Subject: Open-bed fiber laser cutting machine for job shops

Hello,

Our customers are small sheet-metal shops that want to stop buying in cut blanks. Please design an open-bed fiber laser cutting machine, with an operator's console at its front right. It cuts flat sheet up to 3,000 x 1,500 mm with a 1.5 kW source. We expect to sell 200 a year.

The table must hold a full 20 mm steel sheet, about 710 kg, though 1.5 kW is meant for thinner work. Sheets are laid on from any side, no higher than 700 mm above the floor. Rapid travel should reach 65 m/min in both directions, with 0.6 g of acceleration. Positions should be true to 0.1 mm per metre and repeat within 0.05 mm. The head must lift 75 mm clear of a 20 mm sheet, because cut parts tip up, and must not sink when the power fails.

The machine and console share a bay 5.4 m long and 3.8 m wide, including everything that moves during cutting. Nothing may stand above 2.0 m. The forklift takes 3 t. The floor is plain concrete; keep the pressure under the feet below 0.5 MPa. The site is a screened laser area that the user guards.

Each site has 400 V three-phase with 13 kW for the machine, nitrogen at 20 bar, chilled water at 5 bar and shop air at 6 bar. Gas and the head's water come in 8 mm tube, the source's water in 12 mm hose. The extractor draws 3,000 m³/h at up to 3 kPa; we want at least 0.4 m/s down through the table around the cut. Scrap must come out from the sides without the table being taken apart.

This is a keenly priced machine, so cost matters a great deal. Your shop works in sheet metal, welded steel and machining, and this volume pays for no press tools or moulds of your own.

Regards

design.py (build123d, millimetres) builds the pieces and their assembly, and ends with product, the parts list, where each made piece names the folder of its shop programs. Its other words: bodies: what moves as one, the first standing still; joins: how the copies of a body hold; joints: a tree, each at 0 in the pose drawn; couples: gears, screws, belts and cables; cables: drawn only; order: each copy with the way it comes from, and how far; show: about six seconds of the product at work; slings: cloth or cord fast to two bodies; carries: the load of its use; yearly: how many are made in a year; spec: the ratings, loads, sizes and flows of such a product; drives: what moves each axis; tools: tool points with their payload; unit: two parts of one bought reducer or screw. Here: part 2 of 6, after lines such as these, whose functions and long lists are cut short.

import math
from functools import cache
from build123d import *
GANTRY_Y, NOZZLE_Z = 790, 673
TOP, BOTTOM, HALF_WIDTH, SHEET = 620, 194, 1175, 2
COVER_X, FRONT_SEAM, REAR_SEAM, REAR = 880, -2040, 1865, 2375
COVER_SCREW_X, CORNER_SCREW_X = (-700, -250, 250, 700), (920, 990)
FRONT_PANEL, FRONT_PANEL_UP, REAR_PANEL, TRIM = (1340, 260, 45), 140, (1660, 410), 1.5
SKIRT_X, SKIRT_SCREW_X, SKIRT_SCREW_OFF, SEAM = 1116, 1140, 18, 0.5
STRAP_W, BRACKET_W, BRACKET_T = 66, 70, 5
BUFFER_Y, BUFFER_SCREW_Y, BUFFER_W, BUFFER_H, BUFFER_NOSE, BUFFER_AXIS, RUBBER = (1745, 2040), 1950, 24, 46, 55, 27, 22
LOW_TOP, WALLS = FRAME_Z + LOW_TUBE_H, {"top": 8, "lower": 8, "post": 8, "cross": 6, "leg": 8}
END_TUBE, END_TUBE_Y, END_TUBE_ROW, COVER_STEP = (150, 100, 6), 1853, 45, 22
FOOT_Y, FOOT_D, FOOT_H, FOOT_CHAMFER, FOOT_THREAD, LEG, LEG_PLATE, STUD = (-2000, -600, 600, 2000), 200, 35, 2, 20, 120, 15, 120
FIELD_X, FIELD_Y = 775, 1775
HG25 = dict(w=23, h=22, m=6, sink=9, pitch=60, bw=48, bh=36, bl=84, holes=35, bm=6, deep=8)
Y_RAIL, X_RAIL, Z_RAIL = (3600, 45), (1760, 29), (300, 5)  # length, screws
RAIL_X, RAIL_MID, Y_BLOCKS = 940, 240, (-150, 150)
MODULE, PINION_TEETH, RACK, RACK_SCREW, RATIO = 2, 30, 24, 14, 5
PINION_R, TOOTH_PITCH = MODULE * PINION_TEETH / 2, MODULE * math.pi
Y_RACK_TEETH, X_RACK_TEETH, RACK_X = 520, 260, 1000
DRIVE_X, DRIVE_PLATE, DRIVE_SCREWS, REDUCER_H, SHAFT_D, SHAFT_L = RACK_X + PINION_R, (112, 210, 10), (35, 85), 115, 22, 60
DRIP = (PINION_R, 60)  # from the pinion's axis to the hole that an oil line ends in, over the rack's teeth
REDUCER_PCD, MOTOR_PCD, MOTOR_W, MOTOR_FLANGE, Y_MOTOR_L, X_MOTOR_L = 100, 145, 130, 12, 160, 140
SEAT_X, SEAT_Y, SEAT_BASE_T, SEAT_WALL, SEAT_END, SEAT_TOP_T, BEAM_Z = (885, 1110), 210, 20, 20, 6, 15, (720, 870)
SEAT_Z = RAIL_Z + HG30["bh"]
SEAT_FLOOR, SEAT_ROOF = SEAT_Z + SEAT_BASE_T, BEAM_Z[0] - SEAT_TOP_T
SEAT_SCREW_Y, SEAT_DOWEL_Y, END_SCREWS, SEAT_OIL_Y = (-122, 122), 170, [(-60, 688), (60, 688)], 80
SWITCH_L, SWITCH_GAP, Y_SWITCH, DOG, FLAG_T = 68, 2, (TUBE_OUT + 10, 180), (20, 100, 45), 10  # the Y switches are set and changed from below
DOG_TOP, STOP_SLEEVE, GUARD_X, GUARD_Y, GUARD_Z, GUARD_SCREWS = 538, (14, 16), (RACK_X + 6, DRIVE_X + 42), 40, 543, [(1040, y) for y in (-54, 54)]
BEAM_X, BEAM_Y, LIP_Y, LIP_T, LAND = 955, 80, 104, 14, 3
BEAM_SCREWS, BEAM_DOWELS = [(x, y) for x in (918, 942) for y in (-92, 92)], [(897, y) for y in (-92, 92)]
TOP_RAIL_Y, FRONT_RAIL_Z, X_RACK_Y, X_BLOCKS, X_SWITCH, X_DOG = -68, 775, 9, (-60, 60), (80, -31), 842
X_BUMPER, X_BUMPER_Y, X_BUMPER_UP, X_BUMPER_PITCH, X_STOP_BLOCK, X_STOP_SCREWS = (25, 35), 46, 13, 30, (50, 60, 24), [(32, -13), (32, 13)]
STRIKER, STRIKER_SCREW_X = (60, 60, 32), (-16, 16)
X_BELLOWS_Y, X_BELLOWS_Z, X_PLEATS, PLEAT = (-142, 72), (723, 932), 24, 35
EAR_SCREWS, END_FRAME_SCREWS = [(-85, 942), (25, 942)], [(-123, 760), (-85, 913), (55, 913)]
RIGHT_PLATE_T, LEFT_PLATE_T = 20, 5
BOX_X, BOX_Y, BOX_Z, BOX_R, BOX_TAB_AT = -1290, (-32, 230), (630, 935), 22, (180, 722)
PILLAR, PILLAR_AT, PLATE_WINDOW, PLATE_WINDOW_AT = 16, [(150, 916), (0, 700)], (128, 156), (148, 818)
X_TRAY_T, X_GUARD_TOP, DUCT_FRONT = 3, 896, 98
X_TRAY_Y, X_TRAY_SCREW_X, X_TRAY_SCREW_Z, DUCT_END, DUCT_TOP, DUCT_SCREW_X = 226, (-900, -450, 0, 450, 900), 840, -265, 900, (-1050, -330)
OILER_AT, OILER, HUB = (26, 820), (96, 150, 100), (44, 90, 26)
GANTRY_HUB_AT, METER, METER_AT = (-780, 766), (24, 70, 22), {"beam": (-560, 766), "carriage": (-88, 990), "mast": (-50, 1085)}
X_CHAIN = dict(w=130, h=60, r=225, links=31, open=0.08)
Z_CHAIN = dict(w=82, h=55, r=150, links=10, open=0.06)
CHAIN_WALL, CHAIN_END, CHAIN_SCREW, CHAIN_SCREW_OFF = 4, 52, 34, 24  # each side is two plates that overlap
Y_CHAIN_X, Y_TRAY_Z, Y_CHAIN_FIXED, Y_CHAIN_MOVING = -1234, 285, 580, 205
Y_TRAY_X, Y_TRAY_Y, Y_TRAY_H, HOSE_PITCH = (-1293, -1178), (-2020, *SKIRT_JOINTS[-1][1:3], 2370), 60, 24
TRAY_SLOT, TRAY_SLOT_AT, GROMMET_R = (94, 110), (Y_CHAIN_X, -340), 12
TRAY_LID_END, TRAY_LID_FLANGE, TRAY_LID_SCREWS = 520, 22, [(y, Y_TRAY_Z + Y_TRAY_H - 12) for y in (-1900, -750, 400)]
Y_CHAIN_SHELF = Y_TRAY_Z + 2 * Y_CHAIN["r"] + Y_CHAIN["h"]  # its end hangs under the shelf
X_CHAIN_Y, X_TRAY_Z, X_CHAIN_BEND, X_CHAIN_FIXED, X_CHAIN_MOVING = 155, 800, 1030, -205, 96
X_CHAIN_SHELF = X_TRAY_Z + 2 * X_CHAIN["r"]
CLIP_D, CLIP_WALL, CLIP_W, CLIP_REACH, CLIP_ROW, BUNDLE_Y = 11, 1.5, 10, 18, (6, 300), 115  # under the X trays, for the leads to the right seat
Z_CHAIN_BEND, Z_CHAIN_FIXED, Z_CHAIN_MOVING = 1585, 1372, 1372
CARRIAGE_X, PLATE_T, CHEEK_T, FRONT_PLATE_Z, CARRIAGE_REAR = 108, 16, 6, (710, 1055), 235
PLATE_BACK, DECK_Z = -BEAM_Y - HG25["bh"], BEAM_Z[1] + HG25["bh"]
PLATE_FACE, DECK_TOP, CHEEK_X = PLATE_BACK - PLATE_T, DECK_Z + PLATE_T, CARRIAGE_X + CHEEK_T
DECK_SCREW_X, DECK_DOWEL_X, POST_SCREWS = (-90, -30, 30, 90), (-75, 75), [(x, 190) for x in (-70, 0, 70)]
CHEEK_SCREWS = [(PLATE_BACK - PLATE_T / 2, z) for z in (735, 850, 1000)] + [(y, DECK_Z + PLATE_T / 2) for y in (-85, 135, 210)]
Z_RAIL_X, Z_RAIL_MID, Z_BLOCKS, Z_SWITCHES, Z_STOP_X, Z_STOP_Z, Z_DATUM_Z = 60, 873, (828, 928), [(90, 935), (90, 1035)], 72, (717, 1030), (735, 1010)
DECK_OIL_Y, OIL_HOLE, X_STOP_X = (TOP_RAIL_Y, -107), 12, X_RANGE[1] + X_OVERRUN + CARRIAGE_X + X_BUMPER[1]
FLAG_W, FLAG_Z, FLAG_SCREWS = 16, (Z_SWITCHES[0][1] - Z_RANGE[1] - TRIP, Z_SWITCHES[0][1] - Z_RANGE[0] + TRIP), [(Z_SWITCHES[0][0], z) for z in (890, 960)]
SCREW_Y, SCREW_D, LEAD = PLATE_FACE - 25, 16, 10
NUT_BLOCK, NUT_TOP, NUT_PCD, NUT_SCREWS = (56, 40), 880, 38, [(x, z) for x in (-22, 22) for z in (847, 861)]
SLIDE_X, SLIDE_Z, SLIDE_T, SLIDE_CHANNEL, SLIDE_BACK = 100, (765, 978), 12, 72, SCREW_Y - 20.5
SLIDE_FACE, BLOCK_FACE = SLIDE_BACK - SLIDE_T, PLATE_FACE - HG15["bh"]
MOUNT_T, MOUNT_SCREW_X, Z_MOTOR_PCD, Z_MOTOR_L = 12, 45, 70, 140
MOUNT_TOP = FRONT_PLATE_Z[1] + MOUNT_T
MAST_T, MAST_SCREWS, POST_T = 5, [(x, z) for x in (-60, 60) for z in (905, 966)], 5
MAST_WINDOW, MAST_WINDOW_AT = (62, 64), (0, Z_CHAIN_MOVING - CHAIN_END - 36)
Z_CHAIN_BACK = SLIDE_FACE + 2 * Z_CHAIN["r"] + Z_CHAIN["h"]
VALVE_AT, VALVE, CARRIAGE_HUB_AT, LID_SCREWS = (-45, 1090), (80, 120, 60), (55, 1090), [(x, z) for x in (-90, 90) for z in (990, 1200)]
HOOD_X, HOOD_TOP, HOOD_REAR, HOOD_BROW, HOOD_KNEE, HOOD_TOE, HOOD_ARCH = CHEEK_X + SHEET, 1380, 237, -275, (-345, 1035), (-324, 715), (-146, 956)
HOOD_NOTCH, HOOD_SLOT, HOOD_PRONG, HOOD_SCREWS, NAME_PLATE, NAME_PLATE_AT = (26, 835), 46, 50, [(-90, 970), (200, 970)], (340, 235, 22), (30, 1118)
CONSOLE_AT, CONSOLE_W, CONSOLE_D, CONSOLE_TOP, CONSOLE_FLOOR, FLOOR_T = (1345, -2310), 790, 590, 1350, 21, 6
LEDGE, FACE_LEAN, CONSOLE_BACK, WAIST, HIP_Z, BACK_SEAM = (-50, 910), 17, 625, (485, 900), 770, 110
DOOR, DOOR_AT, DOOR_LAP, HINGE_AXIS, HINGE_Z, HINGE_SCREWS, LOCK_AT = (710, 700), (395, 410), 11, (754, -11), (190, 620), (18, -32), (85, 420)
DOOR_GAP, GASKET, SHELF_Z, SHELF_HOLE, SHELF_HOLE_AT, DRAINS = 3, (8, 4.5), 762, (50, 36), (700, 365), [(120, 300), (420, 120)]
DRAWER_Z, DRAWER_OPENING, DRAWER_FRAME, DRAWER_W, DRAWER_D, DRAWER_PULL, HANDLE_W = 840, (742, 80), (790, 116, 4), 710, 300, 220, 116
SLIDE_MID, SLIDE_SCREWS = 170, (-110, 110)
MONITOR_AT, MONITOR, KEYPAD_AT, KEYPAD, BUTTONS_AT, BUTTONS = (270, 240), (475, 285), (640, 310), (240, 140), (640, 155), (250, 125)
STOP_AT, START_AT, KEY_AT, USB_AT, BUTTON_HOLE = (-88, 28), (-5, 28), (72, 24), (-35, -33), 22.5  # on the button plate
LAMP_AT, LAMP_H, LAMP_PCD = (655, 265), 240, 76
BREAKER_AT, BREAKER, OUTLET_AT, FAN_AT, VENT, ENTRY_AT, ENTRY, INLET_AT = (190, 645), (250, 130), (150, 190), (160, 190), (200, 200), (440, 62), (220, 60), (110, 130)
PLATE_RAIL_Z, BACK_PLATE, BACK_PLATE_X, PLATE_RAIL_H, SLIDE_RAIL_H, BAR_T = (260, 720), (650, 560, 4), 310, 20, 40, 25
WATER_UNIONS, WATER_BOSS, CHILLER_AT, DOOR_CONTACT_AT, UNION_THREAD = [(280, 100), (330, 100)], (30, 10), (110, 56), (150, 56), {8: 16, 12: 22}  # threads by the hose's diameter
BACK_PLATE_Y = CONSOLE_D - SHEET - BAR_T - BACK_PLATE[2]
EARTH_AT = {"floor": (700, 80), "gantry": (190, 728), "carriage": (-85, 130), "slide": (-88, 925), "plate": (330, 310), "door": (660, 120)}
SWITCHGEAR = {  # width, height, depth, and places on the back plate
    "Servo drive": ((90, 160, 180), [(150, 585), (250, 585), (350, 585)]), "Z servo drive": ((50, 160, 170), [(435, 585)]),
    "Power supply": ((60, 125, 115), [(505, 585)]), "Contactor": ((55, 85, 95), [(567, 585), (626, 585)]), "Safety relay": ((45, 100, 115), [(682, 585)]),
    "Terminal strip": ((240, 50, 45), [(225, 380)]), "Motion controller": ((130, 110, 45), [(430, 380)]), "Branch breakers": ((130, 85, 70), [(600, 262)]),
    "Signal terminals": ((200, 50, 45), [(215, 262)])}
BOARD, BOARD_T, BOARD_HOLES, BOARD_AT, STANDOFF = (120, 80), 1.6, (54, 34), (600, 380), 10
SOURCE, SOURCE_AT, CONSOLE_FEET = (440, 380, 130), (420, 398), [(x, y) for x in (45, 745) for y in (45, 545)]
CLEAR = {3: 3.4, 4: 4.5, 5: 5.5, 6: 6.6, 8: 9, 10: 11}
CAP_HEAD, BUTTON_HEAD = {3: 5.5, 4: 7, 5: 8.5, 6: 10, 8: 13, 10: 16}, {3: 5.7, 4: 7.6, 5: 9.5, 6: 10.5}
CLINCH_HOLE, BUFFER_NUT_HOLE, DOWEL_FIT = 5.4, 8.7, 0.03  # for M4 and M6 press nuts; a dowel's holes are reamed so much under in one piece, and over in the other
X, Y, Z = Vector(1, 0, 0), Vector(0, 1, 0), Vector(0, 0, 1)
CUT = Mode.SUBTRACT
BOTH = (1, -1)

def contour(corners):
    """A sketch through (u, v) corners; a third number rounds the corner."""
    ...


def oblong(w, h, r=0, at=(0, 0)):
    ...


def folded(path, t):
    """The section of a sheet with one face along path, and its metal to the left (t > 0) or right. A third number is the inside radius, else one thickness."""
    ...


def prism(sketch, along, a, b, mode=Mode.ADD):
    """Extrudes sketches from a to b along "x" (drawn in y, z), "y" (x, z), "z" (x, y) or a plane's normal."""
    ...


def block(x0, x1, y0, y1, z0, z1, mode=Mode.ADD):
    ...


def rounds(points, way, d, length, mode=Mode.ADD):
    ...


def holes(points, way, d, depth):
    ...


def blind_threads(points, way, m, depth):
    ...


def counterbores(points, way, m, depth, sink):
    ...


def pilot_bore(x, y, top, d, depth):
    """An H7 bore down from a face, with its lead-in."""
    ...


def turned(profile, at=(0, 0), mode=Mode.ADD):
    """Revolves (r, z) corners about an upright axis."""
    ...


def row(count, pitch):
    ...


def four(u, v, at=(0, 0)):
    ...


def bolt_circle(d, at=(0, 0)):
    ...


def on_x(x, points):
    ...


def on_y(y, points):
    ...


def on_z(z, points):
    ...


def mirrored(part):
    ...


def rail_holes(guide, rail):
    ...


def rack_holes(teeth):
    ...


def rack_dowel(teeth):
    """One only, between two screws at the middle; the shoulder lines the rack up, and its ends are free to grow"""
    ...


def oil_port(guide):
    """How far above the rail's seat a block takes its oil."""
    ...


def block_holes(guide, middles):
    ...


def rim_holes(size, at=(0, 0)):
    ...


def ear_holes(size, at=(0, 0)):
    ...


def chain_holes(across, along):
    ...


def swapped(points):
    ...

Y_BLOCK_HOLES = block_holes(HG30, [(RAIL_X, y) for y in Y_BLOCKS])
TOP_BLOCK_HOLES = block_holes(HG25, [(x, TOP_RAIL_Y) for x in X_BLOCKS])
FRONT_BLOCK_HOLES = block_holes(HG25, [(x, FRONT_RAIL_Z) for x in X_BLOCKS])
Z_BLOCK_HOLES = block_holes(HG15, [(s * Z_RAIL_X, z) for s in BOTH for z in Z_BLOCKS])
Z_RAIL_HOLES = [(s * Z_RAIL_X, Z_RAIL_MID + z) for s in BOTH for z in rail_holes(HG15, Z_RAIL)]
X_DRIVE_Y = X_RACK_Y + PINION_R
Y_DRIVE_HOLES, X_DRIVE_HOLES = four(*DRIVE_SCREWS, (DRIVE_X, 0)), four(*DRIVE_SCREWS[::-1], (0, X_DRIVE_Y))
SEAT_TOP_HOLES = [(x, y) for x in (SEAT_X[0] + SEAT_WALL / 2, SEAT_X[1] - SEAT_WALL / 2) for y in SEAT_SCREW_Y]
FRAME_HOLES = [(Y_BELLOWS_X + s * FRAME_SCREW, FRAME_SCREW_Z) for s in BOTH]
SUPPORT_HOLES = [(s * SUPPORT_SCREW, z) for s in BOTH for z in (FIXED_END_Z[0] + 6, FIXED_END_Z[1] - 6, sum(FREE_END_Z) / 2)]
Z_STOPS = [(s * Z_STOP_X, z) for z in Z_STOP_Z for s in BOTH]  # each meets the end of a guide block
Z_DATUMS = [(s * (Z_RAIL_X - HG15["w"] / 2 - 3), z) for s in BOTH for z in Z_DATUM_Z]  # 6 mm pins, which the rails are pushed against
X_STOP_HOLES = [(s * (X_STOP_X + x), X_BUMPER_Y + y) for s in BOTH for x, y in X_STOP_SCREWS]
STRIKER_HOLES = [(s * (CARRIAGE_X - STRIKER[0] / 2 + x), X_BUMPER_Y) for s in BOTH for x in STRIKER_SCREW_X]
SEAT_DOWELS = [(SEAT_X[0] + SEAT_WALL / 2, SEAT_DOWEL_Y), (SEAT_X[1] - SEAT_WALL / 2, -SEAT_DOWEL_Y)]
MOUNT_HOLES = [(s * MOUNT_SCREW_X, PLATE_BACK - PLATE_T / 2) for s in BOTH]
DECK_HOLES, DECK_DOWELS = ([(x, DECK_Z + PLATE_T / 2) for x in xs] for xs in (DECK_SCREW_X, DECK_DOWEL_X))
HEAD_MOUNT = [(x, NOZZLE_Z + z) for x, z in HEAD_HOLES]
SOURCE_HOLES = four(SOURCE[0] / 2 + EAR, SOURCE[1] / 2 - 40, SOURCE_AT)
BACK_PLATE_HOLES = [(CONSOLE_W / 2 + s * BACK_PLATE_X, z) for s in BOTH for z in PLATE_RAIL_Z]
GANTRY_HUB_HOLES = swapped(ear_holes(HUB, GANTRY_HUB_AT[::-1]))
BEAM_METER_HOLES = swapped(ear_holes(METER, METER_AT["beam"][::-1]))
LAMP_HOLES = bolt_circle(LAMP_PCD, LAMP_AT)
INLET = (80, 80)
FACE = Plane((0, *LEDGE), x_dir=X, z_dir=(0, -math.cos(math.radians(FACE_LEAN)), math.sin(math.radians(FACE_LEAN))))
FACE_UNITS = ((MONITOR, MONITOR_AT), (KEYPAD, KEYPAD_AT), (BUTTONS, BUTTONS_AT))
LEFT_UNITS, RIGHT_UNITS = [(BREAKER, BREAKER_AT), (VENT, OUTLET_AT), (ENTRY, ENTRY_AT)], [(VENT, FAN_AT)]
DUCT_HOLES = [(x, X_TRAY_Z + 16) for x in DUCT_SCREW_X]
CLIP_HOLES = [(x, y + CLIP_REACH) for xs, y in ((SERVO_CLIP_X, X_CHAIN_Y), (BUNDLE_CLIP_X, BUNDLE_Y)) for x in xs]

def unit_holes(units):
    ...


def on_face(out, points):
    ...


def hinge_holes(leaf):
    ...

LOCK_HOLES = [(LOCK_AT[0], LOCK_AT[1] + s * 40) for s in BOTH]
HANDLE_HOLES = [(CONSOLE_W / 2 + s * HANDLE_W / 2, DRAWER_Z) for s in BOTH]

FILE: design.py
def make_front_border():
    y = FRONT_SEAM + SEAM
    with BuildPart() as p:
        prism(folded([(-FIELD_Y, TOP), (y, TOP), (y, TOP - COVER_STEP + 3)], SHEET), "x", SEAM - FIELD_X, FIELD_X - SEAM)
        holes([(x, END_TUBE_ROW - END_TUBE_Y, TOP) for x in COVER_SCREW_X], -Z, CLEAR[6], SHEET)
    return p.part


def make_rear_border():
    with BuildPart() as p:
        block(SEAM - FIELD_X, FIELD_X - SEAM, FIELD_Y, REAR_SEAM - SEAM, TOP - SHEET, TOP)
        holes([(x, END_TUBE_Y - END_TUBE_ROW, TOP) for x in COVER_SCREW_X], -Z, CLEAR[6], SHEET)
    return p.part


def make_buffer():
    """Fends a sheet or a pallet off the corner of the bellows; y runs from the rubber's seat to the nose."""
    length, screws = BUFFER_Y[1] - BUFFER_Y[0], BUFFER_SCREW_Y - BUFFER_Y[0]
    with BuildPart() as p:
        prism(contour([(0, 6), (screws - 70, 6, 12), (screws - 55, 0), (length, 0), (length, 6), (length - BUFFER_NOSE, BUFFER_H, 40), (0, BUFFER_H, 6)]), "x", -BUFFER_W / 2, BUFFER_W / 2)
        counterbores([(0, screws + s * SKIRT_SCREW_OFF, BUFFER_H) for s in BOTH], -Z, 6, BUFFER_H, 22)
        blind_threads([(0, 0, BUFFER_AXIS)], Y, 6, 14)
    return p.part


def y_tray(y0, y1):
    (x0, x1), z = Y_TRAY_X, Y_TRAY_Z - SHEET
    prism(folded([(x0, Y_TRAY_Z + Y_TRAY_H), (x0, z), (x1, z), (x1, Y_TRAY_Z + Y_TRAY_H)], SHEET), "y", y0, y1)
    if screws := [at for at in TRAY_LID_SCREWS if y0 < at[0] < y1]:
        holes(on_x(x0, screws), X, CLEAR[4], SHEET)


def make_front_chain_tray():
    with BuildPart() as p:
        y_tray(Y_TRAY_Y[0], Y_TRAY_Y[1])
    return p.part


def make_middle_chain_tray():
    with BuildPart() as p:
        y_tray(Y_TRAY_Y[1], Y_TRAY_Y[2])
        prism(oblong(*TRAY_SLOT, GROMMET_R, TRAY_SLOT_AT), "z", Y_TRAY_Z - SHEET, Y_TRAY_Z, CUT)  # cable entry
    return p.part


def make_rear_chain_tray():
    with BuildPart() as p:
        y_tray(Y_TRAY_Y[2], Y_TRAY_Y[3])
        holes(on_z(Y_TRAY_Z, chain_holes(Y_CHAIN_X, Y_CHAIN_FIXED)), -Z, CLEAR[5], SHEET)
    return p.part


def make_tray_lid():
    """Closes the tray as far as the chain's fixed end."""
    x, z = Y_TRAY_X[0] + SHEET, Y_TRAY_Z + Y_TRAY_H
    with BuildPart() as p:
        prism(folded([(x, z - TRAY_LID_FLANGE), (x, z + SHEET), (Y_TRAY_X[1], z + SHEET)], -SHEET), "y", Y_TRAY_Y[0] + SEAM, TRAY_LID_END)
        holes(on_x(x, TRAY_LID_SCREWS), X, CLINCH_HOLE, SHEET)
    return p.part


def make_tray_end():
    with BuildPart() as p:
        prism(oblong(Y_TRAY_X[1] - Y_TRAY_X[0], Y_TRAY_H + SHEET, 4), "y", -SHEET, 0)
        holes([(x, 0, 0) for x in row(4, HOSE_PITCH)], -Y, UNION_THREAD[8] + 0.5, SHEET)  # oxygen, nitrogen, water in and out
    return p.part


def make_tray_arm():
    z = Y_TRAY_Z - SHEET
    with BuildPart() as p:
        prism(folded([(-SKIRT_X, BOTTOM), (Y_TRAY_X[1] - 2, BOTTOM), (Y_TRAY_X[1] - 2, z), (Y_TRAY_X[0] + 15, z)], BRACKET_T), "y", -BRACKET_W / 2, BRACKET_W / 2)
        holes([(-SKIRT_SCREW_X, s * SKIRT_SCREW_OFF, BOTTOM) for s in BOTH], -Z, CLEAR[6], BRACKET_T)
    return p.part


# ======== Gantry

def make_seat_base():
    with BuildPart() as p:
        block(*SEAT_X, -SEAT_Y, SEAT_Y, SEAT_Z, SEAT_FLOOR)
        counterbores(on_z(SEAT_FLOOR, Y_BLOCK_HOLES), -Z, 8, SEAT_BASE_T, 8.5)
        holes(on_z(SEAT_FLOOR, Y_DRIVE_HOLES), -Z, 8, SEAT_BASE_T)
        holes([(DRIVE_X, 0, SEAT_FLOOR)], -Z, 76, SEAT_BASE_T)  # the pinion passes
        holes([(DRIVE_X - DRIP[0], s * DRIP[1], SEAT_FLOOR) for s in BOTH], -Z, CLEAR[4], SEAT_BASE_T)
        holes([(RAIL_X, s * SEAT_OIL_Y, SEAT_FLOOR) for s in BOTH], -Z, OIL_HOLE, SEAT_BASE_T)
        holes(on_z(SEAT_FLOOR, GUARD_SCREWS), -Z, 5, SEAT_BASE_T)
        holes([(Y_SWITCH[0], s * Y_SWITCH[1], SEAT_FLOOR) for s in BOTH], -Z, 12, SEAT_BASE_T)
        for s in BOTH:
            blind_threads(on_y(s * SEAT_Y, FRAME_HOLES), Y * -s, 4, 12)
    return p.part


def make_pinion_guard():
    """Keeps a hand under the bed from the pinion"""
    (x0, x1), y, z, ear = GUARD_X, GUARD_Y, GUARD_Z, GUARD_SCREWS[1][1] + 10
    with BuildPart() as p:
        prism(folded([(-ear, SEAT_Z), (-y, SEAT_Z), (-y, z + SHEET), (y, z + SHEET), (y, SEAT_Z), (ear, SEAT_Z)], -SHEET), "x", x0, x1 - 6)
        prism(folded([(x1 - 10, z), (x1, z), (x1, SEAT_Z - 2)], SHEET), "y", 5 - y, y - 5)
        holes(on_z(SEAT_Z, GUARD_SCREWS), -Z, CLEAR[5], SHEET)
    return p.part


def seat_wall(x):
    block(x, x + SEAT_WALL, -SEAT_Y, SEAT_Y, SEAT_FLOOR, SEAT_ROOF)
    blind_threads([(x + SEAT_WALL / 2, y, SEAT_ROOF) for y in SEAT_SCREW_Y], -Z, 8, 22)
    holes(on_z(SEAT_ROOF, [at for at in SEAT_DOWELS if x < at[0] < x + SEAT_WALL]), -Z, 8 - DOWEL_FIT, 18)


def make_seat_inner_wall():
    with BuildPart() as p:
        seat_wall(SEAT_X[0])
    return p.part


def make_seat_outer_wall():
    with BuildPart() as p:
        seat_wall(SEAT_X[1] - SEAT_WALL)
        holes(on_x(SEAT_X[1], END_SCREWS), -X, 8, SEAT_WALL)
    return p.part


def make_seat_end_wall():
    half = (SEAT_X[1] - SEAT_X[0]) / 2 - SEAT_WALL
    with BuildPart() as p:
        block(-half, half, -SEAT_END / 2, SEAT_END / 2, 0, SEAT_ROOF - SEAT_FLOOR)
    return p.part


def make_seat_top():
    with BuildPart() as p:
        block(*SEAT_X, -SEAT_Y, SEAT_Y, SEAT_ROOF, BEAM_Z[0])
        prism(oblong(MOTOR_W + 8, DRIVE_PLATE[1] + 6, 10, (DRIVE_X, 0)), "z", SEAT_ROOF, BEAM_Z[0], CUT)  # the drive stands in it
        counterbores(on_z(BEAM_Z[0], SEAT_TOP_HOLES), -Z, 8, SEAT_TOP_T, 8.5)
        holes(on_z(BEAM_Z[0], BEAM_SCREWS), -Z, 10, SEAT_TOP_T)
        holes(on_z(BEAM_Z[0], BEAM_DOWELS), -Z, 8 - DOWEL_FIT, SEAT_TOP_T)
        holes(on_z(BEAM_Z[0], SEAT_DOWELS), -Z, 8 + DOWEL_FIT, SEAT_TOP_T)
    return p.part


def make_drive_plate():
    """Carries a reducer; its slots set the pinion's mesh"""
    w, length, t = DRIVE_PLATE
    with BuildPart() as p:
        prism(oblong(w, length, 10), "z", -t, 0)
        pilot_bore(0, 0, 0, 80, t)  # pilot of a size 90 reducer
        counterbores(on_z(-t, bolt_circle(REDUCER_PCD)), Z, 6, t, 6.5)
        prism([oblong(15, 9, 4, at) for at in four(*DRIVE_SCREWS)], "z", -t, 0, CUT)
        holes([(s * DRIP[0], DRIP[1], 0) for s in BOTH], -Z, CLEAR[4], t)
    return p.part


TOP_LAND, FRONT_LAND = (X_RACK_Y + MODULE - RACK, TOP_RAIL_Y + HG25["w"] / 2), FRONT_RAIL_Z - HG25["w"] / 2  # shoulders of the rack and both rails
BEAM_OUTLINE = [(-LIP_Y, BEAM_Z[0]), (LIP_Y, BEAM_Z[0]), (LIP_Y, BEAM_Z[0] + LIP_T), (BEAM_Y, BEAM_Z[0] + LIP_T), (BEAM_Y, BEAM_Z[1]),
                (TOP_LAND[0], BEAM_Z[1]), (TOP_LAND[0], BEAM_Z[1] + LAND), (TOP_LAND[1], BEAM_Z[1] + LAND), (TOP_LAND[1], BEAM_Z[1]), (-BEAM_Y, BEAM_Z[1]),
                (-BEAM_Y, FRONT_LAND), (-BEAM_Y - LAND, FRONT_LAND), (-BEAM_Y - LAND, BEAM_Z[0] + LIP_T), (-LIP_Y, BEAM_Z[0] + LIP_T)]
BEAM_FRONT, BEAM_ROOF, BEAM_WALL, BEAM_RIB, RIB_Y, RIB_Z = 16, 16, 8, 6, 20, 805
BEAM_VOIDS = [[(a, c, 5), (b, c, 5), (b, d, 5), (a, d, 5)] for a, b in ((BEAM_FRONT - BEAM_Y, RIB_Y - BEAM_RIB / 2), (RIB_Y + BEAM_RIB / 2, BEAM_Y - BEAM_WALL))
              for c, d in ((BEAM_Z[0] + BEAM_WALL, RIB_Z - BEAM_RIB / 2), (RIB_Z + BEAM_RIB / 2, BEAM_Z[1] - BEAM_ROOF))]


def make_beam():
    """Extruded, with two crossed ribs"""
    with BuildPart() as p:
        prism(contour(BEAM_OUTLINE), "x", -BEAM_X, BEAM_X)
        prism([contour(void) for void in BEAM_VOIDS], "x", -BEAM_X, BEAM_X, CUT)
        blind_threads([(x, TOP_RAIL_Y, BEAM_Z[1]) for x in rail_holes(HG25, X_RAIL)], -Z, 6, 14)
        holes([(x, X_RACK_Y - RACK_SCREW, BEAM_Z[1]) for x in rack_holes(X_RACK_TEETH)], -Z, 6, BEAM_ROOF)
        holes([(-rack_dowel(X_RACK_TEETH), X_RACK_Y - RACK_SCREW, BEAM_Z[1])], -Z, 6 - DOWEL_FIT, BEAM_ROOF)
        holes(on_z(BEAM_Z[1], X_STOP_HOLES), -Z, 8, BEAM_ROOF)
        holes([(x, -BEAM_Y, FRONT_RAIL_Z) for x in rail_holes(HG25, X_RAIL)], Y, 6, BEAM_FRONT)
        holes([(s * X_DOG, X_SWITCH[1], BEAM_Z[1] + LAND) for s in BOTH], -Z, 10, BEAM_ROOF + LAND)
        holes([(x, BEAM_Y, X_TRAY_SCREW_Z) for x in X_TRAY_SCREW_X], -Y, 5, BEAM_WALL)
        holes(on_y(BEAM_Y, GANTRY_HUB_HOLES + BEAM_METER_HOLES), -Y, 4, BEAM_WALL)
        holes([(s * x, y, BEAM_Z[0]) for x, y in BEAM_SCREWS for s in BOTH], Z, CLEAR[10], LIP_T)
        holes([(s * x, y, BEAM_Z[0]) for x, y in BEAM_DOWELS for s in BOTH], Z, 8 + DOWEL_FIT, LIP_T)
    return p.part


def make_x_stop_block():
    """Carries two bumpers at the beam's end"""
    length, w, h = X_STOP_BLOCK
    with BuildPart() as p:
        block(0, length, -w / 2, w / 2, 0, h)
        counterbores(on_z(h, X_STOP_SCREWS), -Z, 8, h, 8.5)
        blind_threads([(0, y, X_BUMPER_UP) for y in row(2, X_BUMPER_PITCH)], X, 6, 14)
    return p.part


def make_right_end_plate():
    x, y0, y1, top = SEAT_X[1], X_BELLOWS_Y[0] - 5, BEAM_Y + 4, X_BELLOWS_Z[1] + 4
    with BuildPart() as p:
        prism(contour([(y0, END_SCREWS[0][1] - 16, 10), (y1, END_SCREWS[0][1] - 16, 10), (y1, top, 30), (y0, top, 30)]), "x", x, x + RIGHT_PLATE_T)
        counterbores(on_x(x + RIGHT_PLATE_T, END_SCREWS), -X, 8, RIGHT_PLATE_T, 9)
        counterbores(on_x(x + RIGHT_PLATE_T, END_FRAME_SCREWS), -X, 4, RIGHT_PLATE_T, 8)
    return p.part


def make_left_end_plate():
    """Closes the bellows, and carries the Y chain's end, the oiler and the white box."""
    x, out, z, top, rear = -SEAT_X[1], BOX_X + SHEET, Y_CHAIN_SHELF, X_BELLOWS_Z[1], BOX_Y[1] - 4
    y0, y1, low, root = Y_CHAIN_MOVING - CHAIN_END - 5, Y_CHAIN_MOVING + 5, END_SCREWS[0][1] - 18, Y_CHAIN_SHELF + 3 * LEFT_PLATE_T
    with BuildPart() as p:
        prism(contour([(X_BELLOWS_Y[0], low), (y0 - 8, low), (y0 - 8, root), (rear, root), (rear, top, BOX_R), (X_BELLOWS_Y[0], top)]), "x", x, x - LEFT_PLATE_T)
        prism(folded([(x, root), (x, z), (out, z), (out, z + 48)], -LEFT_PLATE_T), "y", y0, y1)
        prism(oblong(*PLATE_WINDOW, GROMMET_R, PLATE_WINDOW_AT), "x", x, x - LEFT_PLATE_T, CUT)  # cable window
        holes(on_x(x, END_SCREWS), -X, CLEAR[8], LEFT_PLATE_T)
        holes(on_x(x, END_FRAME_SCREWS), -X, CLEAR[4], LEFT_PLATE_T)
        holes(on_x(x, ear_holes(OILER, OILER_AT)), -X, 4, LEFT_PLATE_T)
        holes(on_x(x, [EARTH_AT["gantry"]]), -X, 5, LEFT_PLATE_T)
        holes(on_x(out, [BOX_TAB_AT]), X, 5, LEFT_PLATE_T)
        holes(on_z(z, chain_holes(Y_CHAIN_X, Y_CHAIN_MOVING)), Z, 5, LEFT_PLATE_T)
    return p.part


def make_box_pillar():
    with BuildPart() as p:
        prism(oblong(PILLAR, PILLAR), "x", BOX_X + SHEET, -SEAT_X[1] - LEFT_PLATE_T)
        blind_threads([(BOX_X + SHEET, 0, 0)], X, 5, 10)
    return p.part


def make_box_skin():
    (y0, y1), (z0, z1) = BOX_Y, BOX_Z
    with BuildPart() as p:
        prism(folded([(y0, z0), (y0, z1, BOX_R), (y1, z1, BOX_R), (y1, Y_CHAIN_SHELF + 12)], -SHEET), "x", BOX_X + SHEET, -SEAT_X[1] - LEFT_PLATE_T - 1)
        block(-SEAT_X[1], -SKIRT_SCREW_X - BUFFER_W / 2 - 5, y0, y0 + SHEET, z0, TOP + BUFFER_H + 5, CUT)  # passes the rear buffer
    return p.part


def make_box_side():
    (y0, y1), (z0, z1) = BOX_Y, BOX_Z
    with BuildPart() as p:
        prism(contour([(y0, z0), (y0, z1, BOX_R + SHEET), (y1, z1, BOX_R + SHEET), (y1, z0, 10)]), "x", BOX_X, BOX_X + SHEET)
        holes(on_x(BOX_X, [BOX_TAB_AT, *PILLAR_AT]), X, CLEAR[6], SHEET)
    return p.part


def x_tray(x0, x1):
    """Its tall flange guards the rack and pinion from behind."""
    z = X_TRAY_Z - X_TRAY_T
    prism(folded([(BEAM_Y, X_GUARD_TOP), (BEAM_Y, z), (X_TRAY_Y, z), (X_TRAY_Y, z + 30)], X_TRAY_T), "x", x0, x1)
    holes([(x, BEAM_Y, X_TRAY_SCREW_Z) for x in X_TRAY_SCREW_X if x0 < x < x1], Y, CLEAR[5], X_TRAY_T)
    holes([(x, y, z) for x, y in CLIP_HOLES if x0 < x < x1], Z, 4, X_TRAY_T)


def make_x_chain_tray():
    with BuildPart() as p:
        x_tray(DUCT_END, SEAT_X[1] - 2)
        holes(on_z(X_TRAY_Z, swapped(chain_holes(X_CHAIN_Y, X_CHAIN_FIXED))), -Z, CLEAR[5], X_TRAY_T)
    return p.part


def make_cable_tray():
    with BuildPart() as p:
        x_tray(2 - SEAT_X[1], DUCT_END - SEAM)
        holes(on_y(X_TRAY_Y, DUCT_HOLES), -Y, CLINCH_HOLE, X_TRAY_T)
    return p.part


def make_cable_duct():
    y0, y1 = DUCT_FRONT, X_TRAY_Y + SHEET
    with BuildPart() as p:
        prism(folded([(y0, X_TRAY_Z), (y0, DUCT_TOP), (y1, DUCT_TOP), (y1, X_TRAY_Z + 4)], -SHEET), "x", 2 - SEAT_X[1], DUCT_END)
        holes(on_y(y1, DUCT_HOLES), -Y, CLEAR[4], SHEET)
    return p.part


# ======== Carriage and Z slide

def make_carriage_front():
    with BuildPart() as p:
        block(-CARRIAGE_X, CARRIAGE_X, PLATE_FACE, PLATE_BACK, *FRONT_PLATE_Z)
        counterbores(on_y(PLATE_FACE, FRONT_BLOCK_HOLES + DECK_HOLES), Y, 6, PLATE_T, 6.5)
        holes(on_y(PLATE_FACE, DECK_DOWELS), Y, 6 + DOWEL_FIT, PLATE_T)
        holes(on_y(PLATE_FACE, Z_DATUMS), Y, 6 - DOWEL_FIT, PLATE_T)
        holes(on_y(PLATE_FACE, Z_RAIL_HOLES + ear_holes(METER, METER_AT["carriage"])), Y, 4, PLATE_T)
        holes(on_y(PLATE_FACE, SUPPORT_HOLES + Z_STOPS), Y, 6, PLATE_T)
        holes(on_y(PLATE_FACE, Z_SWITCHES), Y, 12, PLATE_T)
        blind_threads(on_z(FRONT_PLATE_Z[1], MOUNT_HOLES), -Z, 6, 16)
        for s in BOTH:
            blind_threads(on_x(s * CARRIAGE_X, CHEEK_SCREWS[:3]), X * -s, 5, 13)
    return p.part

def make_carriage_deck():
    with BuildPart() as p:
        block(-CARRIAGE_X, CARRIAGE_X, PLATE_BACK, CARRIAGE_REAR, DECK_Z, DECK_TOP)
        counterbores(on_z(DECK_TOP, TOP_BLOCK_HOLES), -Z, 6, PLATE_T, 6.5)
        holes([(0, X_DRIVE_Y, DECK_TOP)], -Z, 76, PLATE_T)
        holes(on_z(DECK_TOP, X_DRIVE_HOLES + STRIKER_HOLES), -Z, 8, PLATE_T)
        holes([(0, y, DECK_TOP) for y in DECK_OIL_Y], -Z, OIL_HOLE, PLATE_T)
        holes(on_z(DECK_TOP, POST_SCREWS), -Z, 6, PLATE_T)
        holes(on_z(DECK_TOP, [EARTH_AT["carriage"]]), -Z, 5, PLATE_T)
        holes([(-DRIP[1], X_RACK_Y, DECK_TOP)], -Z, CLEAR[4], PLATE_T)
        holes([(s * X_SWITCH[0], X_SWITCH[1], DECK_TOP) for s in BOTH], -Z, 12, PLATE_T)
        blind_threads(on_y(PLATE_BACK, DECK_HOLES), Y, 6, 14)
        holes(on_y(PLATE_BACK, DECK_DOWELS), Y, 6 - DOWEL_FIT, 12)
        for s in BOTH:
            blind_threads(on_x(s * CARRIAGE_X, CHEEK_SCREWS[3:]), X * -s, 5, 13)
    return p.part


def make_x_striker():
    """Hangs under the deck, and meets the bumpers."""
    length, w, h = STRIKER
    with BuildPart() as p:
        prism(oblong(length, w), "z", 0, h)
        counterbores([(x, 0, h) for x in STRIKER_SCREW_X], -Z, 8, h, 8.5)
    return p.part


def make_right_cheek():
    with BuildPart() as p:
        prism(contour([(PLATE_FACE, X_BELLOWS_Z[0]), (PLATE_BACK + 4, X_BELLOWS_Z[0]), (PLATE_BACK + 4, DECK_Z - 4, 6), (CARRIAGE_REAR - 2, DECK_Z - 4), (CARRIAGE_REAR - 2, 980, 6),
                       (0, 980), (PLATE_BACK + 20, FRONT_PLATE_Z[1] - 30), (PLATE_FACE, FRONT_PLATE_Z[1] - 30)]), "x", CARRIAGE_X, CHEEK_X)
        holes(on_x(CHEEK_X, EAR_SCREWS), -X, 4, CHEEK_T)
        holes(on_x(CHEEK_X, HOOD_SCREWS), -X, 5, CHEEK_T)
        with Locations(*[Plane(at, z_dir=X).location for at in on_x(CHEEK_X, CHEEK_SCREWS)]):
            CounterSinkHole(CLEAR[5] / 2, 5.7, CHEEK_T, 90)  # ISO 10642 M5
    return p.part


def make_left_cheek():
    return mirrored(make_right_cheek())


def make_z_motor_mount():
    with BuildPart() as p:
        prism(contour([(-56, PLATE_BACK), (-56, SLIDE_FACE + 1.5, 8), (56, SLIDE_FACE + 1.5, 8), (56, PLATE_BACK)]), "z", FRONT_PLATE_Z[1], MOUNT_TOP)
        pilot_bore(0, SCREW_Y, MOUNT_TOP, 50, MOUNT_T)  # pilot of a 60 mm servo
        holes(on_z(MOUNT_TOP, bolt_circle(Z_MOTOR_PCD, (0, SCREW_Y))), -Z, 5, MOUNT_T)
        holes(on_z(MOUNT_TOP, MOUNT_HOLES), -Z, CLEAR[6], MOUNT_T)
    return p.part


def make_z_slide():
    with BuildPart() as p:
        block(-SLIDE_X, SLIDE_X, SLIDE_FACE, BLOCK_FACE, *SLIDE_Z)
        block(-SLIDE_CHANNEL / 2, SLIDE_CHANNEL / 2, SLIDE_BACK, BLOCK_FACE, *SLIDE_Z, CUT)  # channel for the ball screw
        deep = BLOCK_FACE - SLIDE_FACE
        counterbores(on_y(SLIDE_FACE, Z_BLOCK_HOLES + FLAG_SCREWS), Y, 4, deep, 8.5)
        counterbores(on_y(SLIDE_FACE, NUT_SCREWS), Y, 5, SLIDE_T, 5.5)
        holes([(s * Z_RAIL_X, SLIDE_FACE, sum(Z_BLOCKS) / 2) for s in BOTH], Y, OIL_HOLE, deep)
        blind_threads(on_y(SLIDE_FACE, HEAD_MOUNT), Y, 6, 16)
        blind_threads(on_y(SLIDE_FACE, [*MAST_SCREWS, EARTH_AT["slide"]]), Y, 5, 14)
    return p.part


def make_switch_flag():
    """Covers the lower switch all through the Z range and frees it at both limits; the upper one is home."""
    x = FLAG_SCREWS[0][0]
    with BuildPart() as p:
        block(x - FLAG_W / 2, x + FLAG_W / 2, BLOCK_FACE, BLOCK_FACE + FLAG_T, *FLAG_Z)
        holes(on_y(BLOCK_FACE, FLAG_SCREWS), Y, 4, FLAG_T)
    return p.part


def make_nut_block():
    w, h = NUT_BLOCK
    with BuildPart() as p:
        block(-w / 2, w / 2, SLIDE_BACK, SCREW_Y + 20, NUT_TOP - h, NUT_TOP)
        pilot_bore(0, SCREW_Y, NUT_TOP, 28, h)  # body of an SFU1610 nut
        blind_threads(on_z(NUT_TOP, bolt_circle(NUT_PCD, (0, SCREW_Y))), -Z, 5, 12)
        blind_threads(on_y(SLIDE_BACK, NUT_SCREWS), Y, 5, 12)
    return p.part


def make_chain_mast():
    low, wide, slim = MAST_SCREWS[0][1] - 12, 75, Z_CHAIN["w"] / 2
    with BuildPart() as p:
        half = [(42, NOZZLE_Z + 332, 8), (42, low), (wide, low, 6), (wide, 1080), (slim, Z_CHAIN_MOVING - 45), (slim, Z_CHAIN_MOVING, 6)]
        prism(contour(half + [(-c[0], *c[1:]) for c in half[::-1]]), "y", SLIDE_FACE - MAST_T, SLIDE_FACE)
        prism(oblong(*MAST_WINDOW, GROMMET_R, MAST_WINDOW_AT), "y", SLIDE_FACE - MAST_T, SLIDE_FACE, CUT)  # the fiber and hoses pass to the head
        holes(on_y(SLIDE_FACE, MAST_SCREWS), -Y, CLEAR[5], MAST_T)
        holes(on_y(SLIDE_FACE, ear_holes(METER, METER_AT["mast"])), -Y, 4, MAST_T)
        holes(on_y(SLIDE_FACE, chain_holes(0, Z_CHAIN_MOVING)), -Y, 5, MAST_T)
    return p.part


def make_chain_post():
    back, jog = CARRIAGE_REAR, X_CHAIN_SHELF + X_CHAIN["h"] + 6
    with BuildPart() as p:
        prism(folded([(POST_SCREWS[0][1] - 25, DECK_TOP), (back, DECK_TOP), (back, jog + POST_T), (Z_CHAIN_BACK + POST_T, jog + POST_T), (Z_CHAIN_BACK + POST_T, Z_CHAIN_FIXED)], POST_T), "x", -CARRIAGE_X + 3, CARRIAGE_X - 3)
        holes(on_z(DECK_TOP, POST_SCREWS), Z, CLEAR[6], POST_T)
        holes(on_y(back, ear_holes(VALVE, VALVE_AT) + ear_holes(HUB, CARRIAGE_HUB_AT) + LID_SCREWS), -Y, 4, POST_T)
        holes(on_y(Z_CHAIN_BACK, chain_holes(0, Z_CHAIN_FIXED)), Y, 5, POST_T)
    return p.part


def make_chain_shelf():
    back = CARRIAGE_REAR - POST_T
    with BuildPart() as p:
        prism(folded([(X_CHAIN_Y - X_CHAIN["w"] / 2, X_CHAIN_SHELF), (back, X_CHAIN_SHELF), (back, X_CHAIN_SHELF - 35)], -POST_T), "x", X_CHAIN_MOVING - CHAIN_END - 10, X_CHAIN_MOVING + 2)
        holes(on_z(X_CHAIN_SHELF, swapped(chain_holes(X_CHAIN_Y, X_CHAIN_MOVING))), -Z, 5, POST_T)
    return p.part


# ======== Head cover

def make_head_cover_front():
    w, z = HOOD_NOTCH
    with BuildPart() as p:
        prism(folded([HOOD_TOE, HOOD_KNEE, (HOOD_BROW, HOOD_TOP), (HOOD_REAR, HOOD_TOP)], -SHEET), "x", -CHEEK_X, CHEEK_X)
        slope = Plane((0, *HOOD_TOE), x_dir=X, z_dir=(0, HOOD_TOE[1] - HOOD_KNEE[1], HOOD_KNEE[0] - HOOD_TOE[0]))
        prism(contour([(-CHEEK_X + 6, 0), (-w, z - HOOD_TOE[1], 14), (w, z - HOOD_TOE[1], 14), (CHEEK_X - 6, 0), (0, -10)]), slope, -SHEET, 0, CUT)
        block(-HOOD_SLOT, HOOD_SLOT, SLIDE_FACE - 10, HOOD_REAR, HOOD_TOP - SHEET, HOOD_TOP, CUT)  # for the Z chain
    return p.part


def hood_side():
    arch_y, arch_z = HOOD_ARCH
    prism(contour([HOOD_TOE, (*HOOD_KNEE, 4), (HOOD_BROW, HOOD_TOP, 4), (HOOD_REAR, HOOD_TOP), (HOOD_REAR, arch_z, 22), (arch_y, arch_z, 6), (arch_y, 800), (HOOD_TOE[0] + HOOD_PRONG, HOOD_TOE[1], 6)]), "x", 0, SHEET)  # its prong passes the seat
    holes(on_x(0, HOOD_SCREWS), X, CLEAR[5], SHEET)


def make_left_cover_side():
    with BuildPart() as p:
        hood_side()
    return p.part


def make_right_cover_side():
    with BuildPart() as p:
        hood_side()
        block(0, SHEET, X_CHAIN_Y - X_CHAIN["w"] / 2 - 6, HOOD_REAR, X_CHAIN_SHELF - 4, X_CHAIN_SHELF + X_CHAIN["h"] + 4, CUT)  # the X chain enters
    return p.part


def make_head_cover_lid():
    half = CHEEK_X - SEAM
    with BuildPart() as p:
        prism(folded([(HOOD_REAR, HOOD_TOP - 30), (HOOD_REAR, HOOD_TOP), (Z_CHAIN_BACK + 6, HOOD_TOP)], SHEET), "x", SEAM - HOOD_SLOT, HOOD_SLOT - SEAM)
        block(-half, half, HOOD_REAR - SHEET, HOOD_REAR, HOOD_ARCH[1], HOOD_TOP - 6)
        holes(on_y(HOOD_REAR, LID_SCREWS), -Y, CLEAR[4], SHEET)
    return p.part


def make_name_plate():
    with BuildPart() as p:
        prism(oblong(*NAME_PLATE), "x", 0, TRIM)
    return p.part


# ======== Console

CONSOLE_BROW = (LEDGE[0] + (CONSOLE_TOP - LEDGE[1]) * math.tan(math.radians(FACE_LEAN)), CONSOLE_TOP)
CONSOLE_SEAM = (CONSOLE_BACK - BACK_SEAM * (CONSOLE_BACK - WAIST[0]) / (CONSOLE_TOP - WAIST[1]), CONSOLE_TOP - BACK_SEAM)
LEDGE_R, BROW_RADIUS, BACK_R, WAIST_R = 6, 58, 22, 6


def make_console_front():
    with BuildPart() as p:
        prism(folded([(0, CONSOLE_FLOOR), (0, LEDGE[1]), (*LEDGE, LEDGE_R), (*CONSOLE_BROW, BROW_RADIUS), (CONSOLE_BACK, CONSOLE_TOP, BACK_R), CONSOLE_SEAM], -SHEET), "x", SHEET, CONSOLE_W - SHEET)
        prism([oblong(DOOR[0] - 2 * DOOR_LAP, DOOR[1] - 2 * DOOR_LAP, 6, DOOR_AT), oblong(*DRAWER_OPENING, 2, (CONSOLE_W / 2, DRAWER_Z))], "y", 0, SHEET, CUT)
        prism([oblong(w - 28, h - 28, 3, at) for (w, h), at in FACE_UNITS], FACE, -SHEET, 0, CUT)
        holes(on_face(0, unit_holes(FACE_UNITS)), -FACE.z_dir, CLINCH_HOLE, SHEET)
        holes(on_y(0, hinge_holes(0)), Y, CLINCH_HOLE, SHEET)
        holes(on_z(CONSOLE_TOP, LAMP_HOLES), -Z, CLINCH_HOLE, SHEET)
        holes(on_z(CONSOLE_TOP, [LAMP_AT]), -Z, 18, SHEET)
    return p.part


def make_console_back():
    with BuildPart() as p:
        prism(folded([CONSOLE_SEAM, (*WAIST, WAIST_R), (CONSOLE_D, HIP_Z, WAIST_R), (CONSOLE_D, CONSOLE_FLOOR)], -SHEET), "x", SHEET, CONSOLE_W - SHEET)
        holes(on_y(CONSOLE_D, [INLET_AT]), -Y, 54, SHEET)
        holes(on_y(CONSOLE_D, rim_holes(INLET, INLET_AT)), -Y, CLINCH_HOLE, SHEET)
        holes(on_y(CONSOLE_D, WATER_UNIONS), -Y, WATER_BOSS[0] + 2, SHEET)
        holes(on_y(CONSOLE_D, [CHILLER_AT, DOOR_CONTACT_AT]), -Y, UNION_THREAD[8] + 0.5, SHEET)
    return p.part


def console_side(units):
    with BuildPart() as p:
        prism(contour([(0, CONSOLE_FLOOR), (0, LEDGE[1], SHEET), (*LEDGE, LEDGE_R + SHEET), (*CONSOLE_BROW, BROW_RADIUS + SHEET), (CONSOLE_BACK, CONSOLE_TOP, BACK_R + SHEET),
                       (*WAIST, WAIST_R), (CONSOLE_D, HIP_Z, WAIST_R + SHEET), (CONSOLE_D, CONSOLE_FLOOR)]), "x", 0, SHEET)
        prism([oblong(w - 28, h - 28, 3, at) for (w, h), at in units], "x", 0, SHEET, CUT)
        holes(on_x(0, unit_holes(units)), X, CLINCH_HOLE, SHEET)
    return p.part


def make_console_left_side():
    return console_side(LEFT_UNITS)


def make_console_right_side():
    return console_side(RIGHT_UNITS)


def make_console_floor():
    with BuildPart() as p:
        block(0, CONSOLE_W, 0, CONSOLE_D, CONSOLE_FLOOR - FLOOR_T, CONSOLE_FLOOR)
        holes(on_z(CONSOLE_FLOOR, CONSOLE_FEET), -Z, 6, FLOOR_T)
        holes(on_z(CONSOLE_FLOOR, [*SOURCE_HOLES, EARTH_AT["floor"]]), -Z, 5, FLOOR_T)
        holes(on_z(CONSOLE_FLOOR, DRAINS), -Z, 9, FLOOR_T)
    return p.part


def make_console_shelf():
    """Parts the drawer and the 24 V panel from the switchgear"""
    with BuildPart() as p:
        block(SHEET, CONSOLE_W - SHEET, SHEET, CONSOLE_D - SHEET, SHELF_Z - SHEET, SHELF_Z)
        prism(oblong(*SHELF_HOLE, GROMMET_R, SHELF_HOLE_AT), "z", SHELF_Z - SHEET, SHELF_Z, CUT)
    return p.part


def make_plate_rail():
    with BuildPart() as p:
        Box(2 * BACK_PLATE_X + 50, BAR_T, PLATE_RAIL_H)
        blind_threads([(s * BACK_PLATE_X, -BAR_T / 2, 0) for s in BOTH], Y, 5, 12)
    return p.part


def make_slide_rail():
    with BuildPart() as p:
        Box(BAR_T, DRAWER_D, SLIDE_RAIL_H)
        blind_threads([(BAR_T / 2, y, SLIDE_RAIL_H / 2 - 7) for y in SLIDE_SCREWS], -X, 4, 10)
    return p.part


def make_back_plate():
    w, h, t = BACK_PLATE
    with BuildPart() as p:
        prism(oblong(w, h, 6, (CONSOLE_W / 2, PLATE_RAIL_Z[1] + 20 - h / 2)), "y", BACK_PLATE_Y, BACK_PLATE_Y + t)
        holes(on_y(BACK_PLATE_Y, [*BACK_PLATE_HOLES, EARTH_AT["plate"]]), Y, CLEAR[5], t)
        holes(on_y(BACK_PLATE_Y, [q for size, spots in SWITCHGEAR.values() for at in spots for q in ear_holes(size, at)]), Y, 4, t)
        holes(on_y(BACK_PLATE_Y, four(*BOARD_HOLES, BOARD_AT)), Y, 3, t)
    return p.part


def make_door():
    with BuildPart() as p:
        prism(oblong(*DOOR, 6, DOOR_AT), "y", -DOOR_GAP - SHEET, -DOOR_GAP)
        holes(on_y(-DOOR_GAP, hinge_holes(1)), -Y, CLINCH_HOLE, SHEET)
        holes(on_y(-DOOR_GAP, [EARTH_AT["door"]]), -Y, 5, SHEET)  # for a press stud
        holes(on_y(-DOOR_GAP, LOCK_HOLES), -Y, CLEAR[4], SHEET)
        holes(on_y(-DOOR_GAP, [LOCK_AT]), -Y, 20.5, SHEET)
    return p.part


def make_door_gasket():
    """Drawn free; the shut door squeezes it by a third"""
    (w, h), (width, t) = (v - 4 for v in DOOR), GASKET
    with BuildPart() as p:
        prism(oblong(w, h, 12, DOOR_AT), "y", -DOOR_GAP, t - DOOR_GAP)
        prism(oblong(w - 2 * width, h - 2 * width, 12 - width, DOOR_AT), "y", -DOOR_GAP, t - DOOR_GAP, CUT)
    return p.part


def make_drawer_frame():
    w, h, t = DRAWER_FRAME
    with BuildPart() as p:
        prism(oblong(w, h, 3), "y", -t, 0)
        prism(oblong(*DRAWER_OPENING, 2), "y", -t, 0, CUT)
    return p.part


def make_drawer_front():
    w, h = DRAWER_OPENING
    with BuildPart() as p:
        prism(oblong(w - 4, h - 4, 2, (CONSOLE_W / 2, DRAWER_Z)), "y", 3, 3 + SHEET)
        holes(on_y(3, HANDLE_HOLES), Y, CLEAR[4], SHEET)
    return p.part


def make_drawer_tray():
    x0, x1, z = (CONSOLE_W - DRAWER_W) / 2, (CONSOLE_W + DRAWER_W) / 2, DRAWER_Z - 30
    with BuildPart() as p:
        prism(folded([(x0, z + 46), (x0, z), (x1, z), (x1, z + 46)], SHEET), "y", 3 + SHEET, DRAWER_D + 4)
        prism(folded([(DRAWER_D, z), (DRAWER_D + 10, z), (DRAWER_D + 10, z + 24)], SHEET), "x", x0 + 6, x1 - 6)
        holes([(x0, SLIDE_MID + y, DRAWER_Z - 5) for y in SLIDE_SCREWS], X, CLEAR[4], DRAWER_W)
    return p.part


def make_button_plate():
    with BuildPart() as p:
        prism(oblong(*BUTTONS, 3), "z", 0, SHEET)
        holes(on_z(0, rim_holes(BUTTONS)), Z, CLEAR[4], SHEET)
        holes(on_z(0, [STOP_AT, START_AT, KEY_AT, USB_AT]), Z, BUTTON_HOLE, SHEET)  # 22 mm control devices, IEC 60947-5-1
    return p.part


def make_interface_board():
    """Switches the Z brake, both gas valves and the lamp"""
    with BuildPart() as p:
        block(-BOARD[0] / 2, BOARD[0] / 2, -BOARD[1] / 2, BOARD[1] / 2, 0, BOARD_T)
        holes(on_z(0, four(*BOARD_HOLES)), Z, 3.2, BOARD_T)
    return p.part


# ======== Standard parts; a screw's origin is under its head, its shank points down

def socket_screw(m, length, head):
    with BuildPart() as p:
        turned([(0, -length), (m / 2 - 0.5, -length), (m / 2, 0.5 - length), (m / 2, 0), *head, (0, head[-1][1])])
        with BuildSketch(Plane.XY.offset(head[-1][1])):
            RegularPolygon(head[-1][0] * 0.55, 6)
        extrude(amount=-0.35 * m, mode=CUT)
    return p.part


@cache
def make_cap_screw(m, length):
    r = CAP_HEAD[m] / 2
    return socket_screw(m, length, [(r, 0), (r, m - 0.5), (r - 0.5, m)])


@cache
def make_button_screw(m, length):
    r = BUTTON_HEAD[m] / 2
    return socket_screw(m, length, [(r, 0), (r, 0.1 * m), (0.85 * r, 0.35 * m), (0.55 * r, 0.55 * m)])


def make_countersunk_screw(m, length):
    with BuildPart() as p:
        turned([(0, -length), (m / 2, -length), (m / 2, -0.62 * m), (1.12 * m, 0), (0, 0)])
        with BuildSketch():
            RegularPolygon(0.35 * m, 6)
        extrude(amount=-0.4 * m, mode=CUT)
    return p.part


def make_threaded_rod(m, length):
    with BuildPart() as p:
        rounds([(0, 0, 0)], -Z, m, length)
    return p.part


def make_press_stud(m, length):
    with BuildPart() as p:
        rounds([(0, 0, 0)], Z, m, length)
    return p.part


def make_nut(m, flats, height):
    with BuildPart() as p:
        with BuildSketch():
            RegularPolygon(flats / 2, 6, major_radius=False)
            Circle(m / 2, mode=CUT)
        extrude(amount=height)
    return p.part


def make_ring(bore, d, height):
    with BuildPart() as p:
        turned([(bore / 2, 0), (d / 2, 0), (d / 2, height), (bore / 2, height)])
    return p.part


TOOTHED_T, LUG_RING_T, LUG_L = 0.6, 1, 22


def make_earth_lug():
    with BuildPart() as p:
        add(make_ring(5.3, 10, LUG_RING_T))
        block(4, 12, -2.5, 2.5, 0, LUG_RING_T)
        rounds([(10, 0, 3)], X, 6.4, LUG_L - 10)
    return p.part


UNION_L, THIN_NUT = 18, 4


def make_union(hose):
    r, bore = UNION_THREAD[hose] / 2, hose / 2
    with BuildPart() as p:
        turned([(bore - 1, -UNION_L), (r, -UNION_L), (r, 0), (r + 2, 0), (r + 2, 4), (r, 5), (bore, 5), (bore, -8), (bore - 1, -8)])
    return p.part


def make_chiller_socket():
    r = UNION_THREAD[8] / 2
    with BuildPart() as p:
        turned([(0, -UNION_L), (r, -UNION_L), (r, 0), (r + 2, 0), (r + 2, 3), (6, 3), (6, 13), (4, 13), (4, 4), (0, 4)])  # M12 connector
    return p.part


def make_leg_plug():
    wall = WALLS["leg"]
    with BuildPart() as p:
        prism(oblong(LEG, LEG, 2 * wall), "z", 0, 3)
        prism(oblong(LEG - 2 * wall, LEG - 2 * wall, wall), "z", -16, 0)  # its ribs, as they sit in the tube
        prism(oblong(LEG - 2 * wall - 6, LEG - 2 * wall - 6, wall - 3), "z", -16, 0, CUT)
    return p.part


def make_clinch_nut(m, hole, d, height):
    with BuildPart() as p:
        turned([(m / 2, -0.9), (hole / 2, -0.9), (hole / 2, 0), (d / 2, 0), (d / 2, height), (m / 2, height)])
    return p.part


def make_grommet(size, t):
    """Lines an opening in a sheet that lies from z = 0 down to -t."""
    with BuildPart() as p:
        for grown, z0, z1 in ((4, 0, 1.5), (0, -t, 0), (0.8, -t - 1.2, -t)):
            prism(oblong(size[0] + 2 * grown, size[1] + 2 * grown, GROMMET_R + grown), "z", z0, z1)
        prism(oblong(size[0] - 3, size[1] - 3, GROMMET_R - 1.5), "z", -t - 1.2, 1.5, CUT)
    return p.part


def make_cable_clip():
    """A P-clip, drawn shut, that hangs from its screw under a sheet at z = 0"""
    r, half = CLIP_D / 2 + CLIP_WALL, CLIP_W / 2
    loop = [(-half, -CLIP_REACH, -r)]
    with BuildPart() as p:
        rounds(loop, X, 2 * r, CLIP_W)
        prism(contour([(-half, -CLIP_REACH), (half, -CLIP_REACH), (half, half, 3), (-half, half, 3)]), "z", -2 * CLIP_WALL, 0)
        holes(loop, X, CLIP_D, CLIP_W)
        holes([(0, 0, 0)], -Z, CLEAR[4], 2 * CLIP_WALL)
    return p.part


def make_dowel(d, length):
    with BuildPart() as p:
        turned([(0, 0), (d / 2 - 0.3, 0), (d / 2, 1.2), (d / 2, length - 1.2), (d / 2 - 0.3, length), (0, length)])
    return p.part


def make_rubber_stop(d, height, stud, m=6):
    with BuildPart() as p:
        turned([(0, -stud), (m / 2, -stud), (m / 2, 0), (d / 2, 0), (d / 2, height, d / 5), (0, height)])
    return p.part


# ======== Guides, racks and drives

def rail_section(guide, play=0):
    w, h = guide["w"] / 2 + play, guide["h"] + play
    half = [(w, 0), (w, 0.3 * h), (w - 0.12 * h, 0.42 * h), (w - 0.12 * h, 0.58 * h), (w, 0.7 * h), (w, 0.9 * h), (w - 0.1 * h, h)]
    return contour(half + [(-u, v) for u, v in half[::-1]])


def make_rail(guide, rail):
    with BuildPart() as p:
        prism(rail_section(guide), "y", -rail[0] / 2, rail[0] / 2)
        counterbores([(0, y, guide["h"]) for y in rail_holes(guide, rail)], -Z, guide["m"], guide["h"], guide["sink"])
    return p.part


def make_guide_block(guide):
    w, h, length, under = guide["bw"] / 2, guide["bh"], guide["bl"] / 2, guide["h"] / 4
    with BuildPart() as p:
        block(-w, w, -0.72 * length, 0.72 * length, under, h)
        block(0.5 - w, w - 0.5, -length, length, under, h - 1)  # ball returns and wipers
        prism(rail_section(guide, 0.05), "y", -length, length, CUT)
        blind_threads(on_z(h, block_holes(guide, [(0, 0)])), -Z, guide["bm"], guide["deep"])
        for s in BOTH:
            holes([(0, s * length, oil_port(guide))], Y * -s, 4, 5)
    return p.part


def make_rack(teeth):
    """Teeth toward +x, pitch line at x = 0, a gap at y = 0. Its three lengths are drawn as one"""
    flank, back, end = math.tan(math.radians(20)), MODULE - RACK, teeth * TOOTH_PITCH / 2
    tooth = [(-1.25 * MODULE, -1), (MODULE, -1), (MODULE, 1), (-1.25 * MODULE, 1)]
    edge = [(x, y + s * (TOOTH_PITCH / 4 - 0.05 - x * flank)) for y in row(teeth, TOOTH_PITCH) for x, s in tooth]
    with BuildPart() as p:
        prism(contour([(back, end), (back, -end), (tooth[0][0], -end), *edge, (tooth[0][0], end)]), "z", 0, RACK)
        counterbores([(-RACK_SCREW, y, RACK) for y in rack_holes(teeth)], -Z, 6, RACK, 7)
        holes([(-RACK_SCREW, rack_dowel(teeth), RACK)], -Z, 6 + DOWEL_FIT, RACK)
    return p.part


PINION_Z, PINION_HUB, KEY, KEY_TOP = (-SHAFT_L, -37), (40, 14), 6, 13.5
SET_SCREW_Z = PINION_Z[1] + PINION_HUB[1] / 2
